Hi Marta, we want a robotic lawn mower in the garden range, for people with a small town garden of up to 500 m² who'd rather not mow. It works alone in sun and rain from spring to autumn. It has to stay inside the boundary wire we already sell and park itself in our existing charging station. The station gives 28 V at 1.3 A through two sprung contacts 34 mm apart, which press down on a surface 161 mm above the lawn. Plan on 100,000 a year. A contract manufacturer builds it on a hand assembly line, and our service partners must be able to change a motor or the battery with ordinary tools and without breaking anything.

It runs on 18 V, uses about 25 W while mowing and mows for 65 minutes on a charge. I want a cut at least 140 mm wide, and a cutting height the owner can set without tools, over at least 25 to 45 mm. It must climb a 30% slope. Keep it within 620 x 430 x 260 mm and 8.5 kg, so one person can carry it; they will put it down hard now and then. People will also hose it, so IP45.

Safety comes first: we certify to IEC 60335-2-107. The blades must stop within two seconds when anyone hits stop or lifts the mower by any edge, and it must turn away when it runs into something. We want it in the shops at about 600 euros, so it can't cost more than 170 euros ex works.

The designer's answer:

**1. What the garden asks of the machine**

- Slope, at the 8.5 kg limit: 83 N × sin 16.7° = 24 N, plus about 8 N of rolling drag on grass.
- Rough handling: I take twice the weight on any one wheel, 2 × 7.3 kg × 9.81 = 143 N.
- Energy: 25 W for 65 minutes is 27 Wh. Five 18650 cells give 18 V × 2.1 Ah = 38 Wh.

**2. Two driven wheels in front, one caster behind the blades**

Four driven wheels would grip better. But a gearmotor weighs 0.61 kg, so two more bring 7.3 kg to 8.5 kg before their wheels are counted, and they add cost. Two wheels that steer by their difference in speed are enough.

The single caster trails. In front, its 44 mm tread would flatten the grass just before the blades reach it. The drive wheels run outside the cut.

The wheels are 210 mm over their lugs, and the cover stands 16 mm above them. A 250 mm wheel would make the mower 266 mm high, over the limit.

**3. Torque at the wheels**

Each wheel needs 32 N × 0.105 m / 2 = 1.7 N m. A 42 mm brushless motor with a 75:1 planetary gearbox gives 0.04 N m × 75 × 0.7 = 2.1 N m rated and 4.2 N m peak. At 35 rpm the mower moves at 0.38 m/s.

The wheel's middle overhangs the outer bearing by 32.5 mm. With 143 N the 10 mm shaft sees 143 × 32.5 / 98 mm³ = 47 MPa, which is low for steel.

**4. Three loose blades instead of a bar**

A rigid steel bar of 160 x 30 x 2 mm at 2,700 rpm carries about 7 J into whatever it meets. A pivoted 2.5 g blade carries 0.4 J and swings back. Three of them hang from a plastic disc and cut 160 mm.

The tips run a little over 60 mm inside the nearest edge of the skirt. A 240 mm cut, with skirt and wheels kept as far outside it, would make the mower 460 mm wide, against 430 allowed. The motor drives the disc directly, with no belt to buy or tension.

**5. Height: move the cutter, not the mower**

Raising the whole chassis on a cam of 30 mm in 270° would take 83 N × 6.4 mm = 0.53 N m at the knob before friction. The cutting module weighs about 7 N and needs a twelfth of that. An electric adjuster would add a motor, its bridge and a position sensor, which the cost aim speaks against.

The knob under the hatch turns a helical acetal cam, and a finger on the motor cup rides on it. Two 6 mm rails stand in line with the finger. A spring detent holds 20, 30, 40 and 50 mm.

**6. One dry tub**

Battery, main board and motors sit in a PP-GF30 tub with a screwed lid. The display has a tray on the lid, sealed by its keypad. A 4 mm sponge seal lies in a 2.6 mm groove, squeezed by a third. Motion crosses the wall at five places:

- two wheel shafts, with lip seals;
- the cutter's height travel, with an EPDM bellows;
- the blade motor's shaft, with only the motor's own sealed bearings;
- the knob, with an O-ring.

The caster's stem ends in a closed dome, so it needs no seal. A membrane vent evens out the pressure.

**7. Feeling a bump and a lift**

A bumper strip would sense the nose only, and would need its own leads through the wall. Instead the whole body floats on four posts, 8 mm back, 2.5 mm forward and 8 mm up. Three magnets on it work Hall sensors inside the sealed lid.

Each post carries a die-cut rubber damper whose hollow loop gives about 1.2 N/mm. Four of them reach about 17 N at 3 mm, which counts as a collision.

The rear skirt is fixed to the chassis, so lifting by it leaves the body at rest. The caster therefore drops 5 mm in its bearings when it leaves the ground, and a magnet on its stem reports it.

**8. Stop without software**

The stop button works a switch with two contacts. One tells the controller. The other clears a latch: a relay cuts the motor bridges off the battery and lays a brake resistor across them. Only the START key sets the latch again.

**9. Backing into the station**

The mower reverses in, so the floating nose needs no port. A funnel in the skirt guides the station's contacts onto two plated strips. These sit on the chassis, not on the floating body, so their height stays true.

**10. Cables**

The wheel motors lie end to end with 40 mm between them for their looms. The looms run in slots in the floor ribs to the main board. The blade motor's lead has slack for 30 mm of travel. Leads to the lid are long enough to plug in with the lid held 120 mm up. Only the three motor plugs are alike.

**Making**

At 100,000 a year even a 100,000-euro mould adds one euro a machine in its first year, so the plastic pieces are injection moulded.

- ASA for body, wheel flaps, cover, trim, hatch, rear panel and button: it stands sunlight and needs no paint.
- PP-GF30 for tub, lid, wheels and motor cup; PA6-GF30 for bearing housings and blade disc.
- PP for skirt, guard and caster wheel; acetal for cam, knob and mount sleeves. Skirt and wheels need UV-stabilised grades, which the model doesn't name yet.
- Dampers, gaskets and the chassis seal are die cut from sheet.
- The caster stem is bent rod. Blades are blanked, hardened and ground. The blade hub is turned aluminium.
- Bought: gearmotors, blade motor, battery, bearings, seals, switch, vent, connectors, screws.

**Assembly**

1. Put inserts, rails, cam, bellows and its ring into the tub.
2. Lower in the cutting module; screw the guard on from below.
3. Screw in both drives over their gaskets, then the caster.
4. Fit battery, clamp, main board and seal.
5. Build up the lid, plug in its leads and drive its ten screws.
6. Add knob, skirt, wheels and blade disc.
7. Fit dampers and sleeves into the body, set it on the chassis, screw in the four posts and plug in the stop switch. Add the button, then clip on the cover.

Blades change from below, one screw each. For battery or motors the cover, body, skirt, knob and lid come off, and for a motor also its wheel, or the blade disc with guard and hub. Nothing glued or welded has to be broken.

**Check against the brief**

- 500 m²: to be tested. One charge sweeps 0.16 m × 0.38 m/s × 3,900 s = 237 m² before overlap, so the lawn takes at least three charges; their time must be worked out.
- Boundary wire: loop coils on the sensor board listen for it; to be tested.
- Station: the contacts match, with strips 34 mm apart and their tops at 161 mm; docking is to be tested.
- 18 V: met. 65 minutes: met if the draw is 25 W; the draw itself is to be tested.
- Cut: met, 160 mm against 140. Height: met, 20 to 50 mm against 25 to 45.
- 30% slope: torque met, 2.1 against 1.7 N m. Grip on wet grass is to be tested.
- Size: met, about 552 x 380 x 226 mm against 620 x 430 x 260. Mass: met, 7.3 kg against 8.5.
- Put down hard: not shown. Twice the weight is a release with no fall, and already puts up to 143 N × 54 mm / 49 mm³ = 158 MPa on the caster stem. Stem, motor housings and their screws must be worked out for a real drop, then tested.
- IP45 and IEC 60335-2-107: to be tested, above all at the blade motor's shaft, which has no lip seal; if a jet gets in there, it needs one.
- Blade stop in two seconds: to be tested. I estimate 0.4 s through the bridge; the last slow turns under the brake resistor depend on motor friction; if they last too long, the relay must short the motor's windings instead, since the bridge's diodes block the last few volts from the resistor.
- Lift sensing, and collisions ahead: to be tested. Collisions in reverse: missed, since the body gives only 2.5 mm of the 3 mm that count, and a low obstacle meets the fixed skirt. Sideways hits in a turn: missed too, since the nose gives only about 2 mm and the skirt nothing. Before release the skirt must hang from the body, with room to move and lift past the caster and the charging tongue. The body must yield more than 3 mm forward and sideways, as softly as it does backward, without docking reading as a bump or a sideways hit as a lift. The model has neither change yet: its skirt is still fixed to the chassis, and its body still gives only 2.5 mm forward and 2 mm sideways.
- Service with ordinary tools: to be tested. The cover's six clips, and for a wheel motor the snapped-in wheel cap, must come off unharmed. A battery change also opens the main seal, which must close tight again or be renewed.
- 170 euros: not costed; that takes quotes before release. Two drives, a hand-set height, a direct-driven disc and identical caster halves serve it.

Trade-offs I accept:

- At full speed the mower carries 0.53 J and the dampers take about 0.18 J, so a hard post closes them; whether the mounts take the other 0.35 J is still to be worked out.
- At the lowest cut the bellows pulls up an estimated 3 N of the module's 7 N.
- At the highest cut the guard clears the floor by 1.6 mm, where grass can pack; if that blocks the height setting, the gap must grow.
- The wheel flaps lean inward, so they cost two extra moulds and two welds.

design.py (build123d, millimetres) builds the pieces and their assembly, and ends with product, the parts list, where each made piece names the folder of its shop programs. Its other words: bodies: what moves as one, the first standing still; joins: how the copies of a body hold; joints: a tree, each at 0 in the pose drawn; holds_by: the pair that keeps a setting, or hand, or load; stops: copies that meet at the end of a range; couples: gears, screws, belts and cables; followers: pushed along until they touch; rolls: how it runs on the floor; springs: their two ends; cables: drawn only; order: each copy with the way it comes from, and how far; show: about six seconds of the product at work; along: threaded on before the wire is fixed; window: a spring in windows of both bodies; yearly: how many are made in a year; spec: the ratings, loads, sizes and flows of such a product; turn: leaves its place by turning; drives: what moves each axis; tools: tool points with their payload; unit: two parts of one bought reducer or screw. Part 1 of 3:

FILE: design.py
"""X right, y forward, z up; the origin is on the lawn under the drive axle."""
import functools
import math
from bisect import bisect
from collections import Counter, defaultdict
from itertools import accumulate

from build123d import *


# ---------------------------------------------------------------- axes
AXLE_Z = 105
WHEEL_X, WHEEL_R, WHEEL_W, LUG_H, LUGS, SPOKES = 137, 100, 27, 5, 17, 6
WHEEL_POSE = 25
SWIVEL_Y, TRAIL, CASTER_R, CASTER_W = -280, 36, 42, 44
DISC_Y, CUT_R, PIVOT_R = -110, 80, 54
CUT_LOW, CUT_HIGH, CUT_STEP, CUT = 20, 50, 10, 30  # blade plane above the lawn
KNOB_Y, KNOB_SWEEP = -46, 270
HINGE_Y, HINGE_Z, HINGE_PIN, HATCH_OPEN = -173, 209, 5, 93
STOP_Y, STOP_Z, STOP_SWING, LEVER_T = -234, 195.5, 3, 3.5
LIFT, BUMP, REBOUND, SWAY = 8, 8, 2.5, 0.35  # float of the body on its mounts: up, back, forward, and degrees aside
CASTER_DROP = 5  # the caster falls so far when the tail is lifted

# ---------------------------------------------------------------- skin, right half, from nose to tail
BODY_WALL, COVER_WALL, TRIM_WALL, SKIRT_WALL = 3.4, 3, 2.4, 3.4
# shoulder, crease, flare above the crease, lower edge
HULL = [
    ((0, 176, 162), (0, 185, 132), 5, (0, 184.5, 54)),
    ((50, 172, 162), (52, 181, 132), 5, (52, 180.5, 54)),
    ((91, 162, 162), (95, 171, 130), 5, (94.8, 170.5, 54)),
    ((115, 152, 162), (120, 161, 113), 5, (119.8, 160.5, 54)),
    ((135, 141, 162), (141, 149, 92), 4.5, (140.7, 148.6, 53.5)),
    ((162, 117, 163), (169, 124, 89), 4.5, (168.6, 123.7, 52)),
    ((177, 76, 164), (184, 78, 94), 4, (183.5, 78, 58)),
    ((183, 5, 166), (190, 5, 105), 3, (189, 5, 84)),
    ((184, -70, 170), (189, -70, 116), 1.5, (188.4, -70, 103)),
    ((175, -140, 174), (180, -141, 126), 0.6, (180, -141, 123)),
    ((156, -208, 177), (161, -210, 136), 0.6, (161, -210, 134)),
    ((128, -272, 180), (134, -275, 145), 0.6, (134, -275, 143)),
    ((97, -319, 182), (104, -324, 152), 0.6, (104, -324, 150)),
    ((56, -349, 185), (62, -359, 155), 0.6, (62, -359, 153)),
    ((0, -356, 186), (0, -366, 155), 0.6, (0, -366, 153)),
]
SHOULDER_R = 3.5
DOME = [(-330, 191), (-270, 201), (-220, 206), (-160, 209.5), (-90, 211), (-20, 210.5), (40, 207), (80, 201.5), (112, 194), (140, 184.5), (175, 169)]  # y, z of the cover's spine
CAMBER = 0.00087  # the cover falls by this times x squared
HUMP_X, HUMP_Y, HUMP_Z, HUMP_R, HUMP_FALL, HUMP_BLEND = 165, 3, 226, 94, 0.22, 13
DECK_DROP = 12  # the body's deck below the cover's outside
# the deck's edge under the cover's rim, its opening
DECK = [
    ((0, 163), (0, 88)),
    ((47, 158), (22, 87)),
    ((86, 148), (40, 84)),
    ((108, 138), (52, 79)),
    ((126, 128), (61, 72)),
    ((148, 107), (70, 58)),
    ((161, 73), (76, 35)),
    ((166, 5), (77, -5)),
    ((163, -68), (77, -60)),
    ((154, -135), (77, -110)),
    ((135, -194), (74, -152)),
    ((105, -243), (66, -181)),
    ((74, -273), (48, -196)),
    ((41, -290), (25, -202)),
    ((0, -297), (0, -203)),
]
# the cover's rim, its opening
COVER = [
    ((0, 165), (0, 58)),
    ((53, 159), (16, 57)),
    ((105, 143), (31, 53)),
    ((145, 116), (43, 45)),
    ((162, 80), (51, 32)),
    ((168, 41), (55, 14)),
    ((169, 2), (56, -8)),
    ((168, -37), (56, -38)),
    ((166, -74), (56, -72)),
    ((162, -108), (56, -106)),
    ((149, -164), (56, -146)),
    ((122, -222), (55, -182)),
    ((83, -269), (40, -195)),
    ((44, -292), (20, -198)),
    ((0, -300), (0, -199)),
]
RIM_H, RIM_W = 5.5, 4
LID = [(-250, 208), (-228, 212.5), (-182, 217), (-100, 220.5), (-20, 220), (40, 218), (100, 213)]  # y, z of the hatch's spine
# the trim's foot, its top edge, the hatch's edge
TRIM = [
    ((0, 117), (0, 94), (0, 88)),
    ((36, 109), (25, 90), (22, 84.5)),
    ((65, 80), (48, 72), (43, 68)),
    ((78, 35), (58.5, 36), (52.5, 35)),
    ((81, -26), (60.5, -24), (54.5, -24)),
    ((80, -95), (60.5, -95), (54.5, -95)),
    ((76, -163), (58.5, -163), (53, -163)),
    ((66, -214), (54.5, -206), (49, -203)),
    ((50, -243), (44, -227), (40, -222)),
    ((27, -253), (24, -235), (22, -230)),
    ((0, -257), (0, -238), (0, -233)),
]
SEAM_Y, PANEL_X, SEAM, LAND = -182, 50, 0.6, 0.6
GROOVES, GROOVE_PITCH = 7, 13
HATCH_T, STOP_X, BUTTON_LOW, BUTTON_ROOF = 2.6, 44.5, 192.5, 201.3
ARCH = [(113, 40), (85, 84), (-82, 112), (-96, 72), (-111, 44)]  # y, z round the wheel
FLAP_EDGE = [(-121, 44), (-138, 86), (-152, 121), (-172, 129)]
FLAP_LEAN = 0.16
WHEEL_SLOT = [(130, 109), (161, 106), (171, 70), (176.5, 5), (177, -50), (175, -96), (130, -104)]
NOSE_NOTCH, BUMPER_SEAM = [(124, 40), (105, 66)], 143  # x, z; x
PORT_NOTCH = [(92, 146), (76, 155), (63, 182.5)]  # x, z
PORT_MOUTH, PORT_THROAT = (-372, 78, 61, 148, 185), (-338, 35, 31, 150, 167)  # y, half widths below and above, z below and above
SKIRT_GAP, SKIRT_LAP = 2.2, 5  # below the body's edge; under the wheel flaps
# the skirt's wall at its top and at its foot, the flare of the foot, the length of a corner's round
SKIRT = [
    ((0, -361), (0, -350), 8, 0),
    ((28, -361), (26, -350), 8, 99),
    ((59, -355), (56, -339), 8, 99),
    ((82, -337), (79, -314), 8, 99),
    ((95, -320), (91, -285), 7, 99),
    ((100, -307), (95, -258), 4, 0),
    ((114, -303), (101, -251), 0, 3),
    ((120, -290), (103, -242), 0, 3),
    ((120.5, -268), (104, -222), 0, 0),
    ((135, -264), (120, -219), 0, 4),
    ((141, -247), (125, -206), 0, 4),
    ((141.5, -226), (126, -180), 0, 0),
    ((154, -222), (142, -176), 0, 4),
    ((159, -203), (147, -164), 0, 4),
    ((159.5, -184), (148, -144), 0, 0),
    ((165.5, -180), (162, -140), 0, 4),
    ((170.5, -145), (166, -119), 0, 6),
    ((176, -100), (168, -100), 0, 0),
]
SKIRT_TUCK = [2, 6, 6.5]  # at its last corners the band lies so far inside the body: the wheel flaps slide back over it in a bump
SKIRT_FOOT = [(-395, 66), (-335, 62), (-260, 55), (-90, 45)]  # y, z of its lower edge
BAND_H = 9


# ---------------------------------------------------------------- chassis
TUB_HALF = [(35, 130), (101, 55), (101, -105), (82, -180), (62, -258), (38, -316)]
TUB = TUB_HALF + [(-x, y) for x, y in reversed(TUB_HALF)]
TUB_WALL, TUB_R, FLOOR_Z, STEP_Z, STEP_Y, RIM_Z, ROOF_Z, CONSOLE_Z = 3.4, 14, 70, 101, -150, 142, 158, 186
CORNER_R, BEND_R, ROOT_R = TUB_WALL / 2, 1.5 * TUB_WALL, 0.8  # inside and outside of a corner between walls; at the root of a web or shaft
SEAL_T, SEAL_IN, SEAL_OUT, GROOVE_DEPTH = 4, 0.6, -3.3, 2.6  # its edges lie so far inside the tub's outline
TUB_SCREWS = [(50, 129), (111.5, 46), (111.5, -70), (82, -219), (55, -303)]
SKIRT_SCREWS, SHELF_Z = [(132, -152), (94, -258)], 118
SKIRT_GUSSETS = [(-152, 87, 125, 121), (-252.5, 61, 88, 112), (-262.5, 57.5, 88, 112)]  # y, x at the wall and at the tip, z of the foot
MOUNTS, FLANGE_R, WELL_WALL, SLOT_R = [(100, 114), (116, -182)], 15, 2.6, 11
WELL_LOW, WELL_HIGH, FLANGE_TOP, POST_TOP = 3.5, 7.6, 9.8, 28.4  # above the rim: the floor of the body's well, the lift sleeve's flange, the post's washer
WELL_R, COVE_R = 1, 1.7  # in the corner of a well's floor, and where its wall meets the deck
DAMPER_T, DAMPER_BORE, FOOT_RECESS, POST_THREAD = 4, 10.7, 1.8, 9.5
LOOP_Y, LOOP_BORE, LOOP_WALL, LOOP_PRELOAD = 13.5, 9, 3.3, 0.6  # the damper's hollow buffer
CLIPS = [(131, -140, 0), (72, -255, 0), (45, 145, 90)]  # x, y, the way it faces
TRIM_SCREWS, PANEL_SCREWS, CUP_DEPTH = [(67, 14), (67, -66), (66, -146)], [(38, -205), (38, -226)], 5
HATCH_FEET, HATCH_REST, HATCH_PEGS, GROMMET_Z, GROMMET_WEB = [(40, 59)], 205, [(27, 66)], 203, 1.6
HALL, MAGNET_SHIFT, MAGNET_Z, MAGNET_T, BODY_GATE = (28, 106), 4.5, 166, 4, (88, -90)
# one magnet stands ahead of its sensor and one behind: a bump strengthens one field and weakens the other, a lift weakens both
MAGNETS = [(side * HALL[0], HALL[1] + side * MAGNET_SHIFT) for side in (1, -1)]
# the tail's magnet stands half a bump ahead of its sensor, so that only a lift weakens its field
TAIL_HALL = (30, -270)
MAGNETS += [(TAIL_HALL[0], TAIL_HALL[1] + BUMP / 2)]
STOP_SPRING_Y, SWITCH_Y, SWITCH_Z, PLUNGER_H = -267, -284, 184, 15.4
STOP_SOCKET, LID_GUIDES = (0, -183), [(TUB_HALF[1][0], -88, 0), (-TUB_HALF[1][0], -88, 180), (0, TUB_HALF[0][1], 90), (0, TUB_HALF[-1][1], 270)]  # x, y, the way it faces
PAD_X, PAD_BOLTS, GEARBOX_BOLTS = 112, 29.5, 17.5  # the gearmotor's seat; radii of its screws
RECESS_R, BELLOWS_R, MOTOR_BOLTS, GUARD_BOLTS, HUB_BOLTS = 48.5, 36.5, 14, 25, 12.5
NECK_R, NECK_BOLTS, NECK_Z, NECK_T = 34.2, 46, 110.5, 2.4  # the bellows' neck, and the screws and flange of the ring in it
RAIL_X, RAIL_Y = 44, -66  # the rails stand in line with the point where the cam lifts
CAM_Z, CAM_FLOAT, CAM_SPIGOT, RAMP_Z, RAMP_R, KNOB_Z, DETENT_R = 112, 1.2, 20, 121, 20, 186.3, 14
CASTER_BOLTS = [(17, SWIVEL_Y + 17), (17, SWIVEL_Y - 17)]
BATTERY, BATTERY_Y, CLAMP_X, CLAMP_GAP = (96, 70, 22), 63, 56, 2
BATTERY_PAD = (80, 18, 3)
LOOM_GRIPS, LEAD_GRIPS = [(73, -56, 90), (76, -110, 94)], [(60, -56, 90), (63, -110, 94)]  # slots in the floor's ribs that hold the cables
MAIN_BOARD, MAIN_Y, MAIN_Z, MAIN_HOLES = (104, 88), -212, 111, [(47, 22), (47, -39)]
FRONT_BOARD, FRONT_Y, FRONT_Z, FRONT_HOLES = (72, 24), 105, 151, [(17, 7)]
TAIL_BOARD, TAIL_Y, TAIL_HOLES, TAIL_SOCKET = (72, 24), -276, [(22, -7)], (24, 5)
DISPLAY_BOARD, DISPLAY_Y, DISPLAY_Z, DISPLAY_HOLES = (72, 66), -120, 189.5, [(32, 29), (32, -29)]
TRAY_Z, MAT_GAP, DISPLAY_SCREWS = 197, 1.2, [(46, -150), (-46, -150), (46, -90), (-46, -90), (0, -163), (22, -77), (-22, -77)]
KEYS = [(x, y) for y in (7, 20) for x in (-22.5, -7.5, 7.5, 22.5)]
# x, y, ways: only the three motors' plugs are alike
SOCKETS = {"J1": (-40, 36, 8), "J2": (-20, 36, 8), "J3": (0, 36, 4), "J4": (20, 36, 10), "J5": (40, 36, 8), "J7": (4, -36, 6), "J8": (22, -36, 2)}
SIGNAL_SOCKETS = {"J6": (-30, -38, 12), "J9": (-12, -38, 4)}
FRONT_SOCKET, DISPLAY_SOCKET, LCD_Y, BUZZER = (0, -4), (0, -27), -16, (-22, -6)
STRIP_X, STRIP_Y, TONGUE_T, TERMINAL_HOLE = 17, -303, 2.6, 3.2
SEAL_POCKET, SEAL_DEPTH = 6.6, 1.2  # for O-rings of 1.5 mm cord
TERMINAL_POCKET = (5.4, 1.9)  # squeezes its O-ring onto the screw's plain shank
SEAT_R = 11.6  # for a tolerance ring round the 22 mm outer ring of a 608 or 6900 bearing
STRIP_T, STRIP_W, STRIP_L, STRIP_TAIL, STRIP_HOOK, STRIP_R = 0.5, 8, 31, 6, 4.5, 1
PAD_HOLE, PAD_COLLAR, HOUSING_R, GASKET_T, GASKET_BORE = 4.6, 7, 5, 1.5, 45.6
HUB_SPIGOT, HUB_FLANGE, HUB_BOSS = (12, 10.5), (36, 17.5), (16, 25)  # diameter, z of its upper end
HUB_FOOT, HUB_BORE, SET_SCREW_Z = 8, 6, 21.2
VENT = (0, 20)
GLANDS = [(VENT, CONSOLE_Z), (STOP_SOCKET, ROOF_Z)]  # M12 threads through the lid, each on an O-ring
BOARD_T = 1.6
PILOT = {2.9: 2.3, 3.5: 2.75, 4.2: 3.3}  # for thread-forming screws in plastic
BUSH_L, CASTER_SCREW_R = 7, 15.5
STEM_D, STEM_R, STEM_PIN, STEM_PIN_Z, AXLE_PIN_X = 7.94, 12, 3, STEP_Z - 1, CASTER_W / 2 + 3  # 5/16 inch rod slides in the 8 mm bore of a 608 bearing
SWIVEL_SEATS, SWIVEL_W, STEM_MAGNET_T, DOME_Z = (1.5, 21), 7, 3, 143.5
DROP_PIN_Z = STEP_Z + SWIVEL_SEATS[1] + SWIVEL_W + CASTER_DROP + STEM_PIN / 2
STEM = [(0, 0, DOME_Z - 1), (0, 0, 84), (40, 0, 84), (40, -TRAIL, CASTER_R), (-27, -TRAIL, CASTER_R)]
RIGHT = Pos(0, 0, AXLE_Z) * Rot(0, 90, 0)  # z runs outward along the axle
SIDES = [RIGHT, Rot(0, 0, 180) * RIGHT]


# ---------------------------------------------------------------- modelling aids
def cut(*solids):
    add(list(solids), mode=Mode.SUBTRACT)


def polar(r, angle, about=(0, 0)):
    return about[0] + r * math.cos(math.radians(angle)), about[1] + r * math.sin(math.radians(angle))


def both(places):
    """Each place and its mirror image."""
    return [(side * x, *rest) for x, *rest in places for side in (1, -1)]


def whole(half):
    """The outline of which this is the right half."""
    return [*half, *((-x, y) for x, y in reversed(half) if x)]


def pair(solid):
    return [solid, solid.mirror(Plane.YZ)]


def slope(degrees):
    return math.tan(math.radians(degrees))


def shrunk(points, by, closed=True):
    """A polygon with each side moved to its left."""
    out = []
    for k, p in enumerate(points):
        ways = [Vector(*points[(i + 1) % len(points)][:2]) - Vector(*points[i][:2]) for i in (k - 1, k) if closed or 0 <= i < len(points) - 1]
        a, b = (Vector(-w.Y, w.X).normalized() for w in (ways[0], ways[-1]))
        step = (a + b) * (by / (1 + a.dot(b)))
        out.append((p[0] + step.X, p[1] + step.Y, *p[2:]))
    return out


def outline(points, r=0, inset=0, z=0):
    """A polygon with round corners (one radius, or one for each), moved inward by inset."""
    radii = list(r) if isinstance(r, (list, tuple)) else [r] * len(points)
    if sum(a[0] * b[1] - a[1] * b[0] for a, b in zip(points, [*points[1:], points[0]])) < 0:
        points, radii = points[::-1], radii[::-1]
    corners, edges, ends = [Vector(x, y, z) for x, y in shrunk(points, inset)], [], []
    for k, p in enumerate(corners):
        a, b = (p - corners[k - 1]).normalized(), (corners[(k + 1) % len(corners)] - p).normalized()
        radius = radii[k] and max(radii[k] - math.copysign(1, a.cross(b).Z) * inset, 0.3)
        reach = radius * slope(a.get_angle(b) / 2)
        ends.append((p - a * reach, a, p + b * reach))
    for k, (start, way, end) in enumerate(ends):
        edges.append(Edge.make_line(ends[k - 1][2], start))
        if (end - start).length > 1e-6:
            edges.append(Edge.make_tangent_arc(start, way, end))
    return Wire(edges)


def prism(points, z0, z1, draft=0, r=0, inset=0, on=Plane.XY):
    """An outline drawn from z0 to z1, narrowing on the way by its draft."""
    first = outline(points, r, inset, z0)
    if not draft:
        return on.location * Solid.extrude(Face(first), (0, 0, z1 - z0))
    return on.location * Solid.make_loft([first, outline(points, r, inset + abs(z1 - z0) * slope(draft), z1)], ruled=True)


def box(x0, x1, y0, y1):
    return [(x0, y0), (x1, y0), (x1, y1), (x0, y1)]


def across(points, x0, x1, r=0, draft=0, inset=0):
    """A side outline (y, z) drawn along x."""
    return prism(points, x0, x1, draft, r, inset, Plane.YZ)


def along(points, y0, y1, r=0, draft=0, inset=0):
    """An end outline (x, z) drawn along y."""
    return prism(points, -y0, -y1, draft, r, inset, Plane.XZ)


def turned(points, r=0, at=(0, 0), angle=360):
    """An outline (radius, z) revolved about z."""
    return Pos(*at) * Solid.revolve(Plane.XZ * Face(outline(points, r)), angle, Axis.Z)


def post(at, d, z0, z1, draft=0, on=Plane.XY):
    """A boss or pin of diameter d at z0, narrowing toward z1 by its draft."""
    return on.location * turned([(0, z0), (d / 2, z0), (d / 2 - abs(z1 - z0) * slope(draft), z1), (0, z1)], at=at)


def oblong(at, r, length, z0, z1, draft=0):
    """A round of radius r, drawn out forward by length."""
    return prism(box(at[0] - r, at[0] + r, at[1] - r, at[1] + length + r), z0, z1, draft, r - 0.2)


def bore(at, d, z0, z1, lead=0.5, draft=0):
    """A hole that opens at z0 with a lead-in; d holds at half its depth."""
    way, taper = math.copysign(1, z1 - z0), abs(z1 - z0) / 2 * slope(draft)
    return turned([(0, z0 - way * 0.05), (d / 2 + taper + lead + 0.05, z0 - way * 0.05), (d / 2 + taper, z0 + way * lead), (d / 2 - taper, z1), (0, z1)], at=at)


def rib(a, b, t, z0, z1, draft=0.6, on=Plane.XY):
    """A rib from a to b, t thick at its root z0."""
    side = Vector(a[1] - b[1], b[0] - a[0]).normalized() * (t / 2)
    return prism([(p[0] + s * side.X, p[1] + s * side.Y) for p, s in ((a, -1), (b, -1), (b, 1), (a, 1))], z0, z1, draft, on=on)


def flatted(d, flat, z0, z1):
    """A round with one flat, which lies so far from the axis."""
    return post((0, 0), d, z0, z1) - prism(box(flat, d, -d, d), min(z0, z1) - 1, max(z0, z1) + 1)


def sharp_edges(solid):
    """The edges at which two faces meet at an angle."""
    normals = defaultdict(list)
    for face in solid.faces():
        for edge in face.edges():
            normals[edge].append(face.normal_at(edge @ 0.5))
    return ShapeList(edge for edge, ways in normals.items() if ways[0].get_angle(ways[-1]) > 20)


def edges_at(solid, *levels):
    """The sharp edges that lie flat at these heights."""
    return sharp_edges(solid).filter_by(lambda edge: any(all(abs((edge @ t).Z - z) < 0.01 for t in (0, 0.5, 1)) for z in levels))


def rounded(solid, r, *levels):
    return solid.fillet(r, edges_at(solid, *levels))


def rooted(wall, *features):
    """A wall with ribs or bosses on it, rounded along their roots."""
    features = Part() + features
    joined = wall + features
    return joined.fillet(ROOT_R, new_edges(wall, features, combined=joined).filter_by(lambda edge: edge.length > TUB_WALL))


def through(keys, values, t):
    """The value at t on a fair curve through a table."""
    k = min(max(bisect(keys, t) - 1, 0), len(keys) - 2)

    def rate(i):
        h = [keys[j + 1] - keys[j] for j in (max(i - 1, 0), min(i, len(keys) - 2))]
        m = [(values[j + 1] - values[j]) / (keys[j + 1] - keys[j]) for j in (max(i - 1, 0), min(i, len(keys) - 2))]
        return (m[0] * h[1] + m[1] * h[0]) / (h[0] + h[1])

    h = keys[k + 1] - keys[k]
    u = (t - keys[k]) / h
    return values[k] * (1 + 2 * u) * (1 - u) ** 2 + rate(k) * h * u * (1 - u) ** 2 + values[k + 1] * u * u * (3 - 2 * u) + rate(k + 1) * h * u * u * (u - 1)


def faired(table, column, per=2):
    """One column of a half outline's table, with fair points between its stations."""
    rows = [Vector(*row[column]) if isinstance(row[column], tuple) else Vector(0, 0, row[column]) for row in table]
    flip = lambda p: Vector(-p.X, p.Y, p.Z)
    steps = [math.dist(a[0][:2], b[0][:2]) ** 0.75 for a, b in zip(table, table[1:])]
    keys, rows = [0, *accumulate([steps[0], *steps, steps[-1]])], [flip(rows[1]), *rows, flip(rows[-2])]
    return [through(keys, rows, a + (b - a) * k / per) for a, b in zip(keys[1:-2], keys[2:-1]) for k in range(per)] + [rows[-2]]


def inward(ring):
    """The level normals of a half outline that runs from nose to tail."""
    ways = [Vector(1, 0), *(b - a for a, b in zip(ring, ring[2:])), Vector(-1, 0)]
    return [Vector(w.Y, -w.X).normalized() for w in ways]


def moved(ring, normals, inside=0, up=0):
    return [p + n * inside + Vector(0, 0, up) for p, n in zip(ring, normals)]


def level(ring, z):
    return [Vector(p.X, p.Y, z) for p in ring]


def mixed(a, b, t):
    return [p + (q - p) * t for p, q in zip(a, b)]


def laid(ring, height, under=0):
    """An outline laid on a surface z = height(x, y), or a wall's thickness under it."""
    return [Vector(p.X, p.Y, height(p.X, p.Y)) - normal(height, p.X, p.Y) * under for p in ring]


def normal(height, x, y):
    return Vector(height(x - 0.5, y) - height(x + 0.5, y), height(x, y - 0.5) - height(x, y + 0.5), 1).normalized()


def under(solid, height, x, y, depth):
    """What lies below a curved wall's middle: bosses and ribs end there."""
    return solid.split(Plane((x, y, height(x, y) - depth), z_dir=normal(height, x, y)), Keep.BOTTOM)


def sewn(bands, mirrored=True):
    """A solid whose faces are lofts through bands of rails; flat openings are closed."""
    faces = [face for band in bands for face in Shell.make_loft(band, ruled=len(band) == 2).faces()]
    shell = Shell(faces + [face.mirror(Plane.YZ) for face in faces if mirrored])
    free = [edge for edge, count in Counter(edge for face in shell.faces() for edge in face.edges()).items() if count == 1]
    solid = Solid(Shell([*shell.faces(), *(Face(rim) for rim in Wire.combine(free))]) if free else shell)
    return solid.fix()


def skin(*bands, mirrored=True):
    """The same from rails given as points; each band begins where the last one ended."""
    guide = bands[0][-1]
    keys = [0, *accumulate((b - a).length for a, b in zip(guide, guide[1:]))]

    def rail(points):
        ends = [Vector(way * abs((points[j] - points[i]).X / (keys[j] - keys[i])), 0, 0) for way, i, j in ((1, 0, 1), (-1, -2, -1))]
        return Wire([Edge.make_spline(points, ends if mirrored else None, parameters=keys, scale=False)])

    return sewn([[rail(points) for points in ([before[-1]] if before else []) + list(band)] for before, band in zip([None, *bands], bands)], mirrored)


def pip(at, way, d, h):
    """A low round pip on a face."""
    r = (d * d / 4 + h * h) / (2 * h)
    return Solid.make_sphere(r, Plane(at - way * (r - h), z_dir=way + Vector(0.07, 0.05, 0.06)), math.degrees(math.asin((r - h - 0.6) / r)), 90)


def bead(at, way, r, h):
    """A ball sunk into a face until h of it stands out."""
    return Solid.make_sphere(r, Plane(at - way * (r - h), x_dir=way, z_dir=way.cross(Vector(1, 0, 0.3)))).split(Plane(at - way * 0.8, z_dir=way))


def met(solid, start, way):
    """Where a line first meets a solid, and the normal there."""
    at, out = min(solid.find_intersection_points(Axis(start, way)), key=lambda hit: (hit[0] - Vector(start)).length)
    return at, out if out.dot(Vector(way)) < 0 else -out


# ---------------------------------------------------------------- the skin's surfaces
def dome(x, y):
    return through(*zip(*DOME), y) - CAMBER * x * x


def cover_top(x, y):
    """The dome, blended into the humps over the wheels."""
    hump = HUMP_Z - (y - HUMP_Y) ** 2 / (2 * HUMP_R) - HUMP_FALL * (HUMP_X - abs(x)) - 0.0012 * (HUMP_X - abs(x)) ** 2
    return dome(x, y) + HUMP_BLEND / 3 * math.log1p(math.exp((hump - dome(x, y)) * 3 / HUMP_BLEND))


def deck(x, y):
    return dome(x, y) - DECK_DROP


def lid(x, y):
    return through(*zip(*LID), y) - CAMBER * x * x


@functools.cache
def hull_rails(w):
    """The body's rails, w inside its outer face: deck, shoulder, wall, flare, and the part below the crease."""
    shoulder, crease, flare, foot = (faired(HULL, k) for k in range(4))
    n, rim, opening = inward(crease), faired(DECK, 0), faired(DECK, 1)
    decks = [laid(mixed(opening, rim, t), deck, w) for t in (0, 0.25, 0.5, 0.75, 1)]
    r = SHOULDER_R
    round_off = [moved(shoulder, n, r + w * 0.4, 0.5 - w), moved(shoulder, n, r * 0.3 + w * 0.8, -r * 0.25 - w * 0.8), moved(shoulder, n, w - 0.2, -r - w * 0.4)]
    flared = lambda part, up: [p + m * (f.Z * part + w) + Vector(0, 0, (1.5 + 1.8 * f.Z) * up - w * f.Z * 0.07) for p, m, f in zip(crease, n, flare)]
    edge = [p + m * w - Vector(0, 0, w * f.Z * 0.07) for p, m, f in zip(crease, n, flare)]
    upright = [Vector(p.X, p.Y, q.Z) - m * ((p.Z - q.Z) * slope(0.6)) for p, q, m in zip(edge, foot, n)]
    lower = [mixed(foot, upright, w / BODY_WALL)]  # the inside keeps its draft where the outside leans in
    return decks, round_off, [flared(1, 1), flared(0.62, 0.42), edge], lower, n


def hull_bands(w):
    decks, round_off, flare, lower, _ = hull_rails(w)
    return [decks, round_off[:1], round_off[1:], flare[:1], flare[1:], lower]


def backward(bands):
    """The same bands walked from their far end, starting with the step across to it."""
    rails = [rail for band in bands for rail in band][::-1]
    sizes = [len(band) for band in bands[::-1]]
    sizes[-1] -= 1
    ends = list(accumulate([1, *sizes]))
    return [rails[:1], *(rails[a:b] for a, b in zip(ends, ends[1:]))]


def walled(outer, inner):
    return skin(*outer, *backward(inner), outer[0][:1])


def side_of(ring, y):
    """The point of a half outline's flank that lies at y."""
    flank = [p for p in reversed(ring) if -345 < p.Y < 110]
    return through([p.Y for p in flank], flank, y)


def cover_bands(w):
    rim, opening = faired(COVER, 0, 3), faired(COVER, 1, 3)
    n = inward(rim)
    brow = moved(rim, n, RIM_W + w * 0.45)
    tops = [laid(mixed(opening, brow, k / 8), cover_top, w) for k in range(9)]
    lip = lambda inside, down: [Vector(p.X, p.Y, cover_top(p.X, p.Y) - down / normal(cover_top, p.X, p.Y).Z) for p in moved(rim, n, inside)]
    return [tops, [lip(1.2 + w * 0.8, 1.6 + w * 0.7), lip(w * 0.8 + 0.2, RIM_H - 1)], [lip(w * 0.75, RIM_H + 0.3)]]


def trim_bands(w):
    foot, brow, edge = (faired(TRIM, k) for k in range(3))
    n = inward(brow)
    top = lambda inside, down=0: laid(moved(brow, n, inside), lid, down)
    base = [p + Vector(0, 0, 0.15) for p in laid(moved(foot, n, w * 1.9), cover_top)]
    knee = top(-1.6 + w * 0.5, 0.9 + w * 0.9)
    return [[top(13, w), top(2 + w * 0.2, w)], [top(w * 0.35, 0.22 + w), knee], [moved(mixed(knee, base, 0.5), n, 0, 0.75), moved(base, n, 0.05 - w * 0.04, LAND)], [base]]


def hatch_plan(grow, z0=190, z1=230):
    """The room of hatch and rear panel in the trim."""
    edge = faired(TRIM, 2)
    edge = [p for p in moved(edge, inward(edge), -grow) if p.Y > -170]
    edge += [Vector(PANEL_X + 2.2 + grow + (y - SEAM_Y) * slope(3), y) for y in range(SEAM_Y, -263, -20)]
    right = Edge.make_spline(level(edge, z0), [(1, 0, 0), (-slope(3), -1, 0)], scale=False)
    left = right.mirror(Plane.YZ)
    return Solid.extrude(Face(Wire([right, Edge.make_line(right @ 1, left @ 1), left])), (0, 0, z1 - z0))


def lid_slab(y0, y1, top, bottom, half_w=60):
    """A curved plate between two depths under the hatch's top."""
    rows = lambda depth: [[Vector(x, y, lid(x, y) - depth) for x in range(-half_w, half_w + 1, 20)] for y in (y0 + (y1 - y0) * k / 8 for k in range(9))]
    outer, inner = [rows(top)], [rows(bottom)]
    return skin(*outer, *backward(inner), outer[0][:1], mirrored=False)


def panel_bands(w):
    xs = [PANEL_X * 1.08 * k / 4 for k in range(-4, 5)]
    brow = lambda x: -238 + 0.0046 * x * x
    foot = lambda x: -257 + 0.0054 * x * x
    top = lambda y, down: [Vector(x, y(x), lid(x, y(x)) - down) for x in xs]
    tops = [top(lambda x: SEAM_Y - SEAM + (brow(x) + 2 + w * 0.2 - SEAM_Y) * k / 3, w) for k in range(4)]
    base = [Vector(x, y, dome(x, y) + 0.15) for x in xs for y in [foot(x) + w * 1.9]]
    return [tops, [top(lambda x: brow(x) + w * 0.35, 0.25 + w), top(lambda x: brow(x) - 2 + w * 0.5, 1 + w * 0.9)], [[p + Vector(0, 0.05 - w * 0.04, LAND) for p in base]], [base]]


def grooves(y0, y1):
    """The fine grooves along hatch and panel."""
    section = lambda x, y: Wire.make_polygon([(x + dx, y, lid(x + dx, y) + dz) for dx, dz in ((-0.25, -0.4), (0.25, -0.4), (0.95, 0.4), (-0.95, 0.4))])
    xs = [(k - (GROOVES - 1) / 2) * GROOVE_PITCH for k in range(GROOVES)]
    return [Solid.make_loft([section(x, y0 + (y1(x) - y0) * k / 6) for k in range(7)]) for x in xs]


def skirt_rail(points):
    """A rail of straights and rounds through the skirt's corners."""
    edges, last = [], points[0]
    for k in range(1, len(points) - 1):
        a, p, b = points[k - 1 : k + 2]
        share = [0.5 if SKIRT[k][3] > 50 else min(SKIRT[k][3] / (Vector(*SKIRT[k][0]) - Vector(*SKIRT[j][0])).length, 0.35) for j in (k - 1, k + 1)]
        start, end = p + (a - p) * share[0], p + (b - p) * share[1]
        if (start - last).length > 1e-6:
            edges.append(Edge.make_line(last, start))
        if SKIRT[k][3]:
            edges.append(Edge.make_bezier(start, p, end))
        last = end
    return Wire([*edges, Edge.make_line(last, points[-1])])


@functools.cache
def skirt_rows(w):
    """The skirt's rows of corners, w inside its outer face: the band that continues the body, then the wall with its gills."""
    shoulder, crease = faired(HULL, 0, 24), faired(HULL, 1, 24)
    nearest = [min(range(len(crease)), key=lambda i: math.dist((crease[i].X, crease[i].Y), row[0])) for row in SKIRT]
    widest = [crease[i] for i in nearest]
    widest[1], widest[-1] = Vector(widest[1].X, widest[0].Y, widest[0].Z), side_of(faired(HULL, 1), SKIRT[-1][0][1])
    widest[-len(SKIRT_TUCK) :] = [p - Vector(tuck, 0, 0) for p, tuck in zip(widest[-len(SKIRT_TUCK) :], SKIRT_TUCK)]

    def inset(row, by, up=0):
        row = [Vector(*p) + Vector(0, 0, up) for p in shrunk([tuple(p) for p in row], by, closed=False)]
        return [Vector(0, row[1].Y, row[1].Z), *row[1:-1], Vector(row[-1].X, SKIRT[-1][0][1], row[-1].Z)]

    top = [Vector(*row[0], p.Z - BAND_H - 2) for row, p in zip(SKIRT, widest)]
    foot = [Vector(*row[1], through(*zip(*SKIRT_FOOT), row[1][1]) - 3) for row in SKIRT]
    out = [a - b for a, b in zip(inset(foot, -1), foot)]
    wall = [[p + m * (row[2] * flare) for p, m, row in zip(mixed(top, foot, t), out, SKIRT)] for t, flare in ((0, 0), (0.17, 0), (0.34, 0), (0.5, 0), (0.64, 0), (0.76, 0.25), (0.88, 0.9), (1, 0.95))]
    brow = [p + (shoulder[i] - crease[i]) * (32 / (shoulder[i].Z - crease[i].Z)) for p, i in zip(widest, nearest)]
    band = [inset(brow, w), inset(widest, w), inset(widest, w + 1.5, w * 0.75 - BAND_H)]
    return band, [inset(row, w, w * 0.6 * (k == 0)) for k, row in enumerate(wall)]


def skirt_skin(w0, w1, rows=skirt_rows):
    (band, wall), (band_in, wall_in) = ([[skirt_rail(row) for row in part] for part in parts] for parts in (skirt_rows(w0), rows(w1)))
    steps = lambda rails: [list(step) for step in zip(rails, rails[1:])]
    return sewn([*steps([*band, wall[0]]), wall, [wall[-1], wall_in[-1]], wall_in, *steps([wall_in[0], *band_in[::-1], band[0]])])


@functools.cache
def skirt_room(w):
    """All that lies more than w inside the skirt, in to a narrow copy of it."""
    narrow = lambda _: [[[Vector(p.X * 0.3, -100 + (p.Y + 100) * 0.6, p.Z) for p in row] for row in part] for part in skirt_rows(w)]
    return skirt_skin(w, 0, narrow)


def funnel(grow, past=0):
    section = lambda y, low, high, z0, z1, r: Plane.XZ * outline([(-low, z0), (low, z0), (high, z1), (-high, z1)], r, -grow, -y)
    return Solid.make_loft([section(*PORT_MOUTH, 11), section(PORT_THROAT[0] + past, *PORT_THROAT[1:], 6)], ruled=True)


def port_notch(grow):
    return along(whole([(PORT_NOTCH[0][0], 120), *PORT_NOTCH]), -400, -300, [0, 0, 14, 13, 13, 14, 0, 0], inset=-grow)


# ---------------------------------------------------------------- body, cover, hatch and skirt
def clip_places():
    """Where the cover's tabs go through the deck; x of each frame points outward."""
    return [Pos(side * x, y, dome(x, y)) * Rot(0, 0, turn if side > 0 else 180 - turn) for x, y, turn in CLIPS for side in (1, -1)]


def button_plan(front, side, rear, z):
    x = STOP_X - side
    a, b, c, d = (Vector(*p, z) for p in ((x, -248.5 - front), (-x, -248.5 - front), (-x, -292.5 + rear), (x, -292.5 + rear)))
    return Wire([Edge.make_three_point_arc(a, (0, -259 - front, z), b), Edge.make_line(b, c), Edge.make_three_point_arc(c, (0, -301 + rear, z), d), Edge.make_line(d, a)])


def well(x, y, wall):
    """The pocket of a body mount, wall outside its inner face."""
    floor = RIM_Z + WELL_HIGH - (WELL_HIGH - WELL_LOW) * wall / WELL_WALL
    return oblong((x, y), FLANGE_R + REBOUND + wall, BUMP - REBOUND, floor, 200, -1)


def well_room(x, y):
    """Only the right rear well has flats that guide the body; the others leave it free to swing aside. The damper lies in the floor's slot."""
    room = well(x, y, 0)
    if (x, y) == MOUNTS[1]:
        room &= prism(box(x - FLANGE_R - 0.25, x + FLANGE_R + 0.25, y - 30, y + 30), RIM_Z + WELL_HIGH - 0.1, 201, -0.6)
    return rounded(room.solid(), WELL_R, RIM_Z + WELL_HIGH).fuse(oblong((x, y), SLOT_R, loop_tip() - LOOP_PRELOAD - SLOT_R, RIM_Z + WELL_LOW - 0.5, RIM_Z + WELL_HIGH + 1, -0.6))


def well_cove(hull, x, y):
    """The round between a well and the underside of the deck; it runs out just inside both."""
    r, length = FLANGE_R + REBOUND + WELL_WALL, BUMP - REBOUND
    plan = outline(box(x - r, x + r, y - r, y + length + r), r - 0.2)
    sections = []
    for k in range(24):
        out = (plan % (k / 24)).cross(Vector(0, 0, 1))
        wall = plan @ (k / 24) + Vector(0, 0, RIM_Z + WELL_LOW)
        wall += out * (met(hull, wall, (0, 0, 1))[0].Z - wall.Z) * slope(1)
        corner, toe = (met(hull, wall + out * run, (0, 0, 1))[0] for run in (0, COVE_R))
        heel, sunk = corner - Vector(0, 0, COVE_R), Vector(0, 0, 0.1) - out * 0.1
        sections.append([heel + sunk, (heel + toe) * 0.22 + corner * 0.56, toe + sunk, corner + sunk * 8])
    rails = [Wire([Edge.make_spline(points, periodic=True, parameters=list(range(25)))]) for points in zip(*sections)]
    return Solid(Shell([face for band in (rails[:3], rails[2:], rails[::-3]) for face in Shell.make_loft(band).faces()])).fix()


def arches():
    return across([*ARCH[:3], (-88, 93), (-89, 40)], -220, 220, [0, 9, 9, 0, 0])


def nose_notch():
    return along(whole(NOSE_NOTCH), 135, 220, [0, 12, 12, 0])


def wheel_slot():
    return prism(WHEEL_SLOT, 150, 230, -0.7, [4, 10, 80, 200, 200, 8, 4], 0.15)


def bumper_seam():
    """The fine line that runs round the bumper's brow, halfway up its flare."""
    _, _, (_, middle, _), _, n = hull_rails(0)
    root, upper, lower = (moved(middle, n, inside, up) for inside, up in ((0.35, -0.1), (-0.35, 1.4), (-1.6, -0.3)))
    return skin([root, upper], [lower], [root]) & prism(box(-BUMPER_SEAM, BUMPER_SEAM, 100, 200), 50, 200)

def make_body():
    hull = walled(hull_bands(0), hull_bands(BODY_WALL))
    spots = [((c + 0.5) * 11.5, 88 + 11.5 * (row + c % 2 / 2), 1 - 0.007 * c * c) for c in range(9) for row in range(4)]
    pips = [bead(*met(hull, (x, 250, z), (0, -1, 0)), 1 + h, h) for x, z, h in spots]
    seam = [met(hull, (BUMPER_SEAM, 250, z), (0, -1, 0)) for z in (56, 89)]
    with BuildPart() as body:
        add(hull.fuse(*pips, *(p.mirror(Plane.YZ) for p in pips)))
        cut(arches())
        cut(port_notch(0), nose_notch())
        cut(*pair(wheel_slot()))
        cut(*pair(Solid.make_loft([Pos(at + out * 0.3) * outline(box(-0.6, 0.6, -0.6, 0.6)).rotate(Axis.Z, 10) for at, out in seam])))  # the bumper's side seams
        cut(bumper_seam())
        # mounts, clip pockets and the magnets' bosses
        add([under(rounded(well(x, y, WELL_WALL), WELL_WALL, RIM_Z + WELL_LOW), deck, x, y, BODY_WALL / 2) for x, y in both(MOUNTS)])
        add([cove for x, y in MOUNTS for cove in pair(well_cove(hull, x, y))])
        cut(*(well_room(x, y) for x, y in both(MOUNTS)))
        add([under(place * prism(box(-6.4, 6.4, -13, 13), -17.4, 0, -1, 3), deck, place.position.X, place.position.Y, 0.9) for place in clip_places()])
        nose = along([(1.1, -14.4), (0.1, -16.1), (0.1, -16.45), (1.1, -17.35)], -3.1, 3.1)  # ramped both ways, so that the cover pulls off
        pocket = prism(box(-4, 4, -10.5, 10.5), -14, 0, -1, 1).fuse(prism(box(-2.2, 1.05, -6.3, 6.3), -22, -13) - nose)
        cut(*(place * pocket for place in clip_places()))
        add([under(post((x, y), 7, MAGNET_Z, 195, -1), deck, x, y, BODY_WALL / 2) for x, y in MAGNETS])
        cut(*(bore(at, PILOT[2.9], MAGNET_Z, MAGNET_Z + 12, 0.3, 0.6) for at in MAGNETS))
        # the stop button's window, cradles, spring seat and stops
        cut(Solid.make_loft([button_plan(0, 0.7, 0.5, 170), button_plan(0, 0.2, 0, 200)], ruled=True) & prism(box(-60, 60, -310, -277), 210, 160, 0.6, inset=-0.3))
        cradle = rib((25.5, STOP_Y - 5.5), (25.5, STOP_Y + 5.5), 3, deck(25, STOP_Y) - 2, STOP_Z + 2.2)
        add(pair(cradle - across([(STOP_Y - 2.4, STOP_Z - 2.4), (STOP_Y + 2.4, STOP_Z - 2.4), (STOP_Y + 2.7, STOP_Z + 3), (STOP_Y - 2.7, STOP_Z + 3)], 20, 30, [2.3, 2.3, 0, 0])))
        add([post((0, STOP_SPRING_Y), 9, 187.5, 190), post((0, STOP_SPRING_Y), 4.4, 189, 193, 3), *pair(post((STOP_X - 2, -270), 4, 185.5, 190.5, 1))])
        # the switch's land carries two more stops, so that a blow on the button never reaches the switch
        land = SWITCH_Z + BODY_WALL
        add(prism(box(-19.5, 19.5, SWITCH_Y - 10, SWITCH_Y + 11), SWITCH_Z, land, 1, [7, 7, 0, 0]))
        cut(post((0, SWITCH_Y), 23.6, land, 195, -1), post((0, SWITCH_Y), 10.3, 180, 190))
        add(pair(post((15.5, SWITCH_Y), 4.2, land - 1, BUTTON_ROOF - (STOP_Y - SWITCH_Y + 2) * slope(STOP_SWING), 1)))
        add(post(BODY_GATE, 5.6, deck(*BODY_GATE) - 1.5, STOP_Z + 2.2, 3))  # the stub of the sprue
    return body.part


def flap_skin(rows):
    """A strip of the flank under the body's edge, through rows of (inside, down, the place's share of the lean)."""
    _, _, _, (foot,), _ = hull_rails(0)
    edge = [side_of(foot, y) for y in range(-185, -74, 22)]
    rail = lambda inside, down, lean: [Vector(p.X - inside - lean * FLAP_LEAN * (p.Z - 38), p.Y, 38 if lean else p.Z - down) for p in edge]
    rails = [rail(*row) for row in rows]
    return skin(rails[:2], *([r] for r in [*rails[2:], rails[0]]), mirrored=False)


def flap_outline():
    return across([(-88, 150), (-88, 93), *ARCH[3:], *FLAP_EDGE[:3], (-165, 126.5), (-165, 150)], 160, 192, [0, 0, 40, 5, 3, 60, 14, 0, 0], 0.6)


def make_right_flap():
    with BuildPart() as flap:
        add(flap_skin([(0, 0.16, 0), (0, 0, 1), (3, 0, 1), (4.2, 6, 0), (5.9, 0, 0), (6.8, -7, 0), (5, -7, 0), (3.9, 0.1, 0)]))
        add(flap_outline(), mode=Mode.INTERSECT)
    return flap.part


def make_left_flap():
    with BuildPart() as flap:
        add(make_right_flap().mirror(Plane.YZ))
    return flap.part


def cup_floor(x, y):
    return round(cover_top(x, y) - CUP_DEPTH, 1)


def clip_window():
    return across(box(-3.5, 3.5, -17.3, -14.3), -2, 2)


def make_top_cover():
    screws = both(TRIM_SCREWS + PANEL_SCREWS)
    tab = prism(box(-0.9, 0.9, -9, 9), -14, 3, -0.6).fuse(prism(box(-0.9, 0.9, -6, 6), -13.9, -22, 0.6) - clip_window() - along([(1, -19.5), (0, -22.1), (1, -22.1)], -7, 7))
    with BuildPart() as cover:
        add(walled(cover_bands(0), cover_bands(COVER_WALL)))
        cut(prism(box(-STOP_X - 0.8, STOP_X + 0.8, -320, -244), 180, 220, -0.6, inset=0.15))
        cut(prism(box(-17, 17, 45, 90), 185, 215, r=12))  # room for a finger under the hatch's notch
        # screw cups, clips, hinge pads, the hatch's rests and grommet seats and the caps of the button's pivot
        add([under(post((x, y), 11.4, cup_floor(x, y) - 2.5, 215, -1), cover_top, x, y, COVER_WALL / 2) for x, y in screws])
        cut(*(post((x, y), 7, cup_floor(x, y), 220, -1).fuse(post((x, y), 3.3, 190, 210)) for x, y in screws))
        add([under(place * tab, dome, place.position.X, place.position.Y, COVER_WALL / 2) for place in clip_places()])
        add(pair(prism(box(57, 60, HINGE_Y - 2, HINGE_Y + 5), 204.5, HINGE_Z - HINGE_PIN / 2 - 0.2)))
        add([post(at, 14.6, GROMMET_Z - 1.4, GROMMET_Z + GROMMET_WEB, 1) for at in both(HATCH_PEGS)])
        cut(*(post(at, 10.2, 195, GROMMET_Z, 1).fuse(post(at, 6.4, 200, 210)) for at in both(HATCH_PEGS)))
        add([post((x, y), 4.4, dome(x, y) - 1.5, HATCH_REST, 1) for x, y in both(HATCH_FEET)])
        add(pair(rib((25.5, STOP_Y - 4), (25.5, STOP_Y + 4), 2.4, dome(25, STOP_Y) - 1.5, STOP_Z + 2.45)))
    return cover.part


def make_trim():
    band = walled(trim_bands(0), trim_bands(TRIM_WALL))
    knee, foot = trim_bands(0)[1][-1], trim_bands(0)[-1][0]
    runs = [0, *accumulate((b - a).length for a, b in zip(knee, knee[1:]))]
    spots = [(through(runs, mixed(knee, foot, t), s), 2.7 - s / 230) for row, t in enumerate((0.2, 0.48, 0.76)) for s in range(3 + 6 * (row % 2), 300, 12)]
    pips = [pip(*met(band, (p.X, p.Y, 240), (0, 0, -1)), d, d / 5) for p, d in spots]
    with BuildPart() as trim:
        add(band)
        cut(hatch_plan(SEAM))
        add([*pips, *(p.mirror(Plane.YZ) for p in pips)])
        for x, y in TRIM_SCREWS:
            at, out = met(band, (x, y, 240), (0, 0, -1))
            add(pair(post((x, y), 6.2, cup_floor(x, y), 220, -1).split(Plane(at - out * 1.3, z_dir=out), Keep.BOTTOM)))
            cut(*pair(bore((x, y), PILOT[2.9], cup_floor(x, y), cup_floor(x, y) + 8.2, 0.3)))
        # the hinge bearing's front leg is short: a hatch that is forced past its stop springs out unharmed
        bearing, r = under(rib((55.3, HINGE_Y - 5.7), (55.3, HINGE_Y + 5.7), 3.4, 216, HINGE_Z - 1.8), lid, 55.3, HINGE_Y, 1.4), HINGE_PIN / 2 + 0.2
        way_out = across([(HINGE_Y - r - 0.1, 205), (HINGE_Y + 9, 205), (HINGE_Y + 9, HINGE_Z + 1.5), (HINGE_Y, HINGE_Z + 1.5), (HINGE_Y - r, HINGE_Z)], 50, 62)
        add(pair(bearing - way_out))
        cut(*pair(post((HINGE_Y, HINGE_Z), 2 * r, 50, 59.8, on=Plane.YZ)))
    return trim.part


def make_hatch():
    stiffener = lambda x: Solid.make_loft([Wire.make_polygon([(x + dx, y, lid(x, y) - dz) for dx, dz in ((-0.9, 1.5), (0.9, 1.5), (0.7, 6.5), (-0.7, 6.5))]) for y in range(-160, 41, 40)])
    bevel = Solid.make_loft([Wire.make_polygon([(x, SEAM_Y + SEAM + dy, lid(x, SEAM_Y) + dz) for dy, dz in ((-0.5, -1.8), (2.3, 1), (-0.5, 1))]) for x in (-60, 0, 60)])
    with BuildPart() as hatch:
        add(lid_slab(SEAM_Y + SEAM, 95, 0, HATCH_T))
        add(hatch_plan(0), mode=Mode.INTERSECT)
        cut(post((0, 92), 42, 200, 230), bevel)  # finger notch
        cut(*grooves(SEAM_Y - 2, lambda x: -12))
        # hinge lugs with their pins, ribs, feet and the pegs that stick in the grommets
        add(pair(under(prism(box(48.2, 51.8, HINGE_Y - 4.4, HINGE_Y + 4.4), 216, HINGE_Z - 3.4, 1), lid, 50, HINGE_Y, 1.3)))
        add(pair(post((HINGE_Y, HINGE_Z), HINGE_PIN, 50, 59.3, on=Plane.YZ)))
        add([turned([(0, GROMMET_Z - 1.4), (1.4, GROMMET_Z - 1.4), (2.2, GROMMET_Z), (2.35, lid(x, y) - 1.3), (0, lid(x, y) - 1.3)], at=(x, y)) for x, y in both(HATCH_PEGS)])
        add([*pair(stiffener(19.5)), *(post((x, y), 4.2, lid(x, y) - 1.3, HATCH_REST, 1) for x, y in both(HATCH_FEET))])
    return hatch.part


def make_rear_panel():
    outer, inner = panel_bands(0), panel_bands(TRIM_WALL)
    with BuildPart() as panel:
        add(skin(*outer, *backward(inner), outer[0][:1], mirrored=False))
        add(hatch_plan(0), mode=Mode.INTERSECT)
        cut(*grooves(SEAM_Y, lambda x: -229 + 0.0046 * x * x))
        # bosses, and the rib that the stop button rises against
        add([under(post((x, y), 6.2, cup_floor(x, y), 220, -1), lid, x, y, 1.3) for x, y in both(PANEL_SCREWS)])
        cut(*(bore((x, y), PILOT[2.9], cup_floor(x, y), cup_floor(x, y) + 10, 0.3, 0.6) for x, y in both(PANEL_SCREWS)))
        add(rib((-8, -248), (8, -248), 1.8, 206, STOP_Z + LEVER_T))
    return panel.part


def lever_room():
    return prism(box(-24, 24, -266, -245), STOP_Z, 190, -1)


def make_stop_button():
    low, top = BUTTON_LOW, 204
    with BuildPart() as button:
        loft([Face(button_plan(*row)) for row in ((0, 0, 0, low), (1.5, 0.3, 4.5, 201.5), (3.5, 1.8, 7.5, top))], ruled=True)
        apron = Solid.make_loft([button_plan(2, 2, 2, low), button_plan(2.2, 2.2, 2.2, 183)], ruled=True)
        add(apron & across([(-310, 170), (-281, 170), (-279, 200), (-310, 200)], -60, 60))
        plans = [Face(button_plan(*row)) for row in ((2.4, 3.6, 3.6, 182), (2.7, 3.9, 3.9, 193), (4.4, 4.2, 7.2, BUTTON_ROOF))]
        cut(rounded(Solid.make_loft([plan.fillet_2d(2, plan.vertices()).outer_wire() for plan in plans], ruled=True), 1.4, BUTTON_ROOF))
        # lever, pivot, spring spigot and the pin that presses the switch
        add(prism(whole([(23.7, STOP_Y), (23.7, -258.3), (10, -261.2)]), STOP_Z, STOP_Z + LEVER_T, 1))
        fillet(edges_at(button.part, STOP_Z + LEVER_T).filter_by(lambda edge: edge.center().Y < -255), 1.4)
        cut(lever_room())
        add(post((STOP_Y, STOP_Z), 4.4, -28, 28, on=Plane.YZ))
        add([post((0, STOP_SPRING_Y), 4.4, top - 2, top - 6, 3), post((0, SWITCH_Y), 4.4, top - 2, SWITCH_Z + PLUNGER_H, 0.6)])
    return button.part


def skirt_edge():
    """What is cut off the skirt's top and front, to leave the gap to the body."""
    foot = hull_rails(0)[3][0]
    top = [(y, side_of(foot, y).Z - SKIRT_GAP) for y in (-335, -290, -240)]
    front = [(y + SKIRT_LAP, z - 0.4) for y, z in FLAP_EDGE[2::-1]]
    side = [(-395, 153), *top, (-176, 126), *front, (-108, 20), (-90, 20), (-90, 210), (-395, 210)]
    return across(side, -220, 220, [0, 0, 0, 0, 0, 5, 60, 0, 0, 0, 0, 0]) - port_notch(-SKIRT_GAP)


def skirt_foot():
    return across([*SKIRT_FOOT, (-90, 20), (SKIRT_FOOT[0][0], 20)], -220, 220)


def shelf_z(y):
    """The underside of the skirt's shelves, which has draft toward the front."""
    return SHELF_Z - 4.1 + (y + 330) * slope(0.55)


def make_skirt():
    wall, room = skirt_skin(0, SKIRT_WALL), skirt_room(SKIRT_WALL / 2)
    spots = [(x, z) for x in (57, 70) for z in (86, 97, 108, 119, 130)] + [(x, 91 - 6 * (k % 2)) for k, x in enumerate((7, 20, 33, 46))]
    pips = [pip(*met(wall, (x, -400, z), (0, 1, 0)), 2.8, 0.55) for x, z in spots]
    corners = lambda x0, x1: [met(wall, (x, -400, z), (0, 1, 0))[0] for x, z in ((x0, 100), (x1, 100), (x1, 136), (x0, 136))]
    field = lambda x0, x1: Solid.extrude(Face(Wire.make_polygon([(p.X, -375, p.Z) for p in corners(x0, x1)])), (0, 45, 0))
    shelf = prism([(82.5, -340), (200, -340), (200, -160), (152, -160), (141, -141), (104, -141), (86, -245)], 105, SHELF_Z, 1) - across([(-345, 100), (-135, 100), (-135, shelf_z(-135)), (-345, shelf_z(-345))], 0, 210)
    with BuildPart() as skirt:
        add(wall)
        border = [*((y + SKIRT_LAP + 3, z) for y, z in [(-118, 36), *FLAP_EDGE[1:3]]), *((y - BAND_H, z) for y, z in [*FLAP_EDGE[2:0:-1], (-118, 36)])]
        band = flap_skin([(5, 5, 0), (4.9, 0, 1), (8.8, 0, 1), (9.2, 5, 0)]) & across(border, 150, 190)
        add(pair(band & along([(150, 30), (165.4, 30), (172, 114), (172, 130), (150, 130)], -110, -170, draft=0.6)))  # the band runs on down the flap's seam, and straight on under the flap
        cut(skirt_edge(), skirt_foot())
        add(funnel(2.6) & room & prism(box(-63, 63, -380, -330), 144, 179.6))
        cut(funnel(0, 0.1))
        cut(*pair(field(0.6, 24.4) - skirt_room(0.4)), *pair(field(25.6, 49) - skirt_room(0.4)))  # fields for the warning signs
        add([*pips, *(p.mirror(Plane.YZ) for p in pips)])
        # shelves and their bosses
        add(pair(shelf & room))
        add([post(at, 9.4, SHELF_Z - 1, RIM_Z - TUB_WALL, 1) for at in both(SKIRT_SCREWS)])
        cut(*(bore(at, PILOT[4.2], RIM_Z - TUB_WALL, SHELF_Z + 0.5) for at in both(SKIRT_SCREWS)))
    return skirt.part


# ---------------------------------------------------------------- chassis: all of it
def tub_block(z0, z1, inset):
    return prism(TUB, z0, z1, 1, TUB_R, inset)


def caster_dome(grow):
    return rounded(post((0, SWIVEL_Y), 29.5 + 2 * grow, 90, DOME_Z + grow, 1), CORNER_R + grow, DOME_Z + grow)


def raised_floor(grow):
    """The room under the tub for bellows and caster."""
    top = STEP_Z + grow
    room = prism(box(-120, 120, -340, STEP_Y + grow), 60, top, 1).fuse(post((0, DISC_Y), 2 * (RECESS_R + 0.7 + grow), 60, top, 1))
    room = room.fillet(2 * BEND_R - grow, sharp_edges(room).filter_by(lambda edge: abs(edge.center().X) < RECESS_R and 61 < edge.center().Z < top - 1))
    return rounded(room, CORNER_R + grow, top)


def tub_shape(w, top):
    """All that lies more than w inside the tub's outer face, with its corners rounded."""
    shape = prism(TUB, top, FLOOR_Z + w, 1, TUB_R, w - (top - RIM_Z) * slope(1)) - raised_floor(w)
    shape = shape.fillet(BEND_R - w, sharp_edges(shape).filter_by(lambda edge: edge.center().Z < top - 1)) - caster_dome(w)
    return rounded(shape, BEND_R - w, STEP_Z + w)


def ear(at, z0, z1, r=6):
    """A lug that reaches from the rim out to a screw or a mount."""
    rim = outline(TUB, TUB_R, -1)
    root = rim.closest_points(Vertex(*at, 0))[0]
    way = (Vector(*at) - root).normalized()
    side = Vector(-way.Y, way.X)
    corners = [root - side * (r + 3), Vector(*at) + way * r - side * r, Vector(*at) + way * r + side * r, root + side * (r + 3)]
    return prism([(p.X, p.Y) for p in corners], z0, z1, 1, [0, r * 0.8, r * 0.8, 0]), (root.X, root.Y)


def main_holes():
    return [(x, MAIN_Y + y) for x, y in both(MAIN_HOLES)]


def neck_screws():
    return [polar(NECK_BOLTS, a) for a in (30, 150, 270)]


def gusset(y, x0, x1, low):
    """A web under a lug, from the tub's wall at x0 out to x1."""
    wing = RIM_Z - TUB_WALL
    return rib((x0, y), (x1, y), 2.8, wing + 1, low) & along([(x0 - 1, low), (x0 + 5, low), (x1, wing - 5), (x1 + 1, wing + 2), (x0 - 1, wing + 2)], y - 3, y + 3)


def mount_rib(at):
    """A web from the tub's wall out to the boss of a mount."""
    root = Vector(*ear(at, 0, 1)[1])
    root += (root - Vector(*at)).normalized() * 2.5
    return rib((root.X, root.Y), at, 2.6, RIM_Z - TUB_WALL + 1, 129.5)


def motor_hole():
    return post((0, 0), 45.6, PAD_X + 0.1, 90, 1)
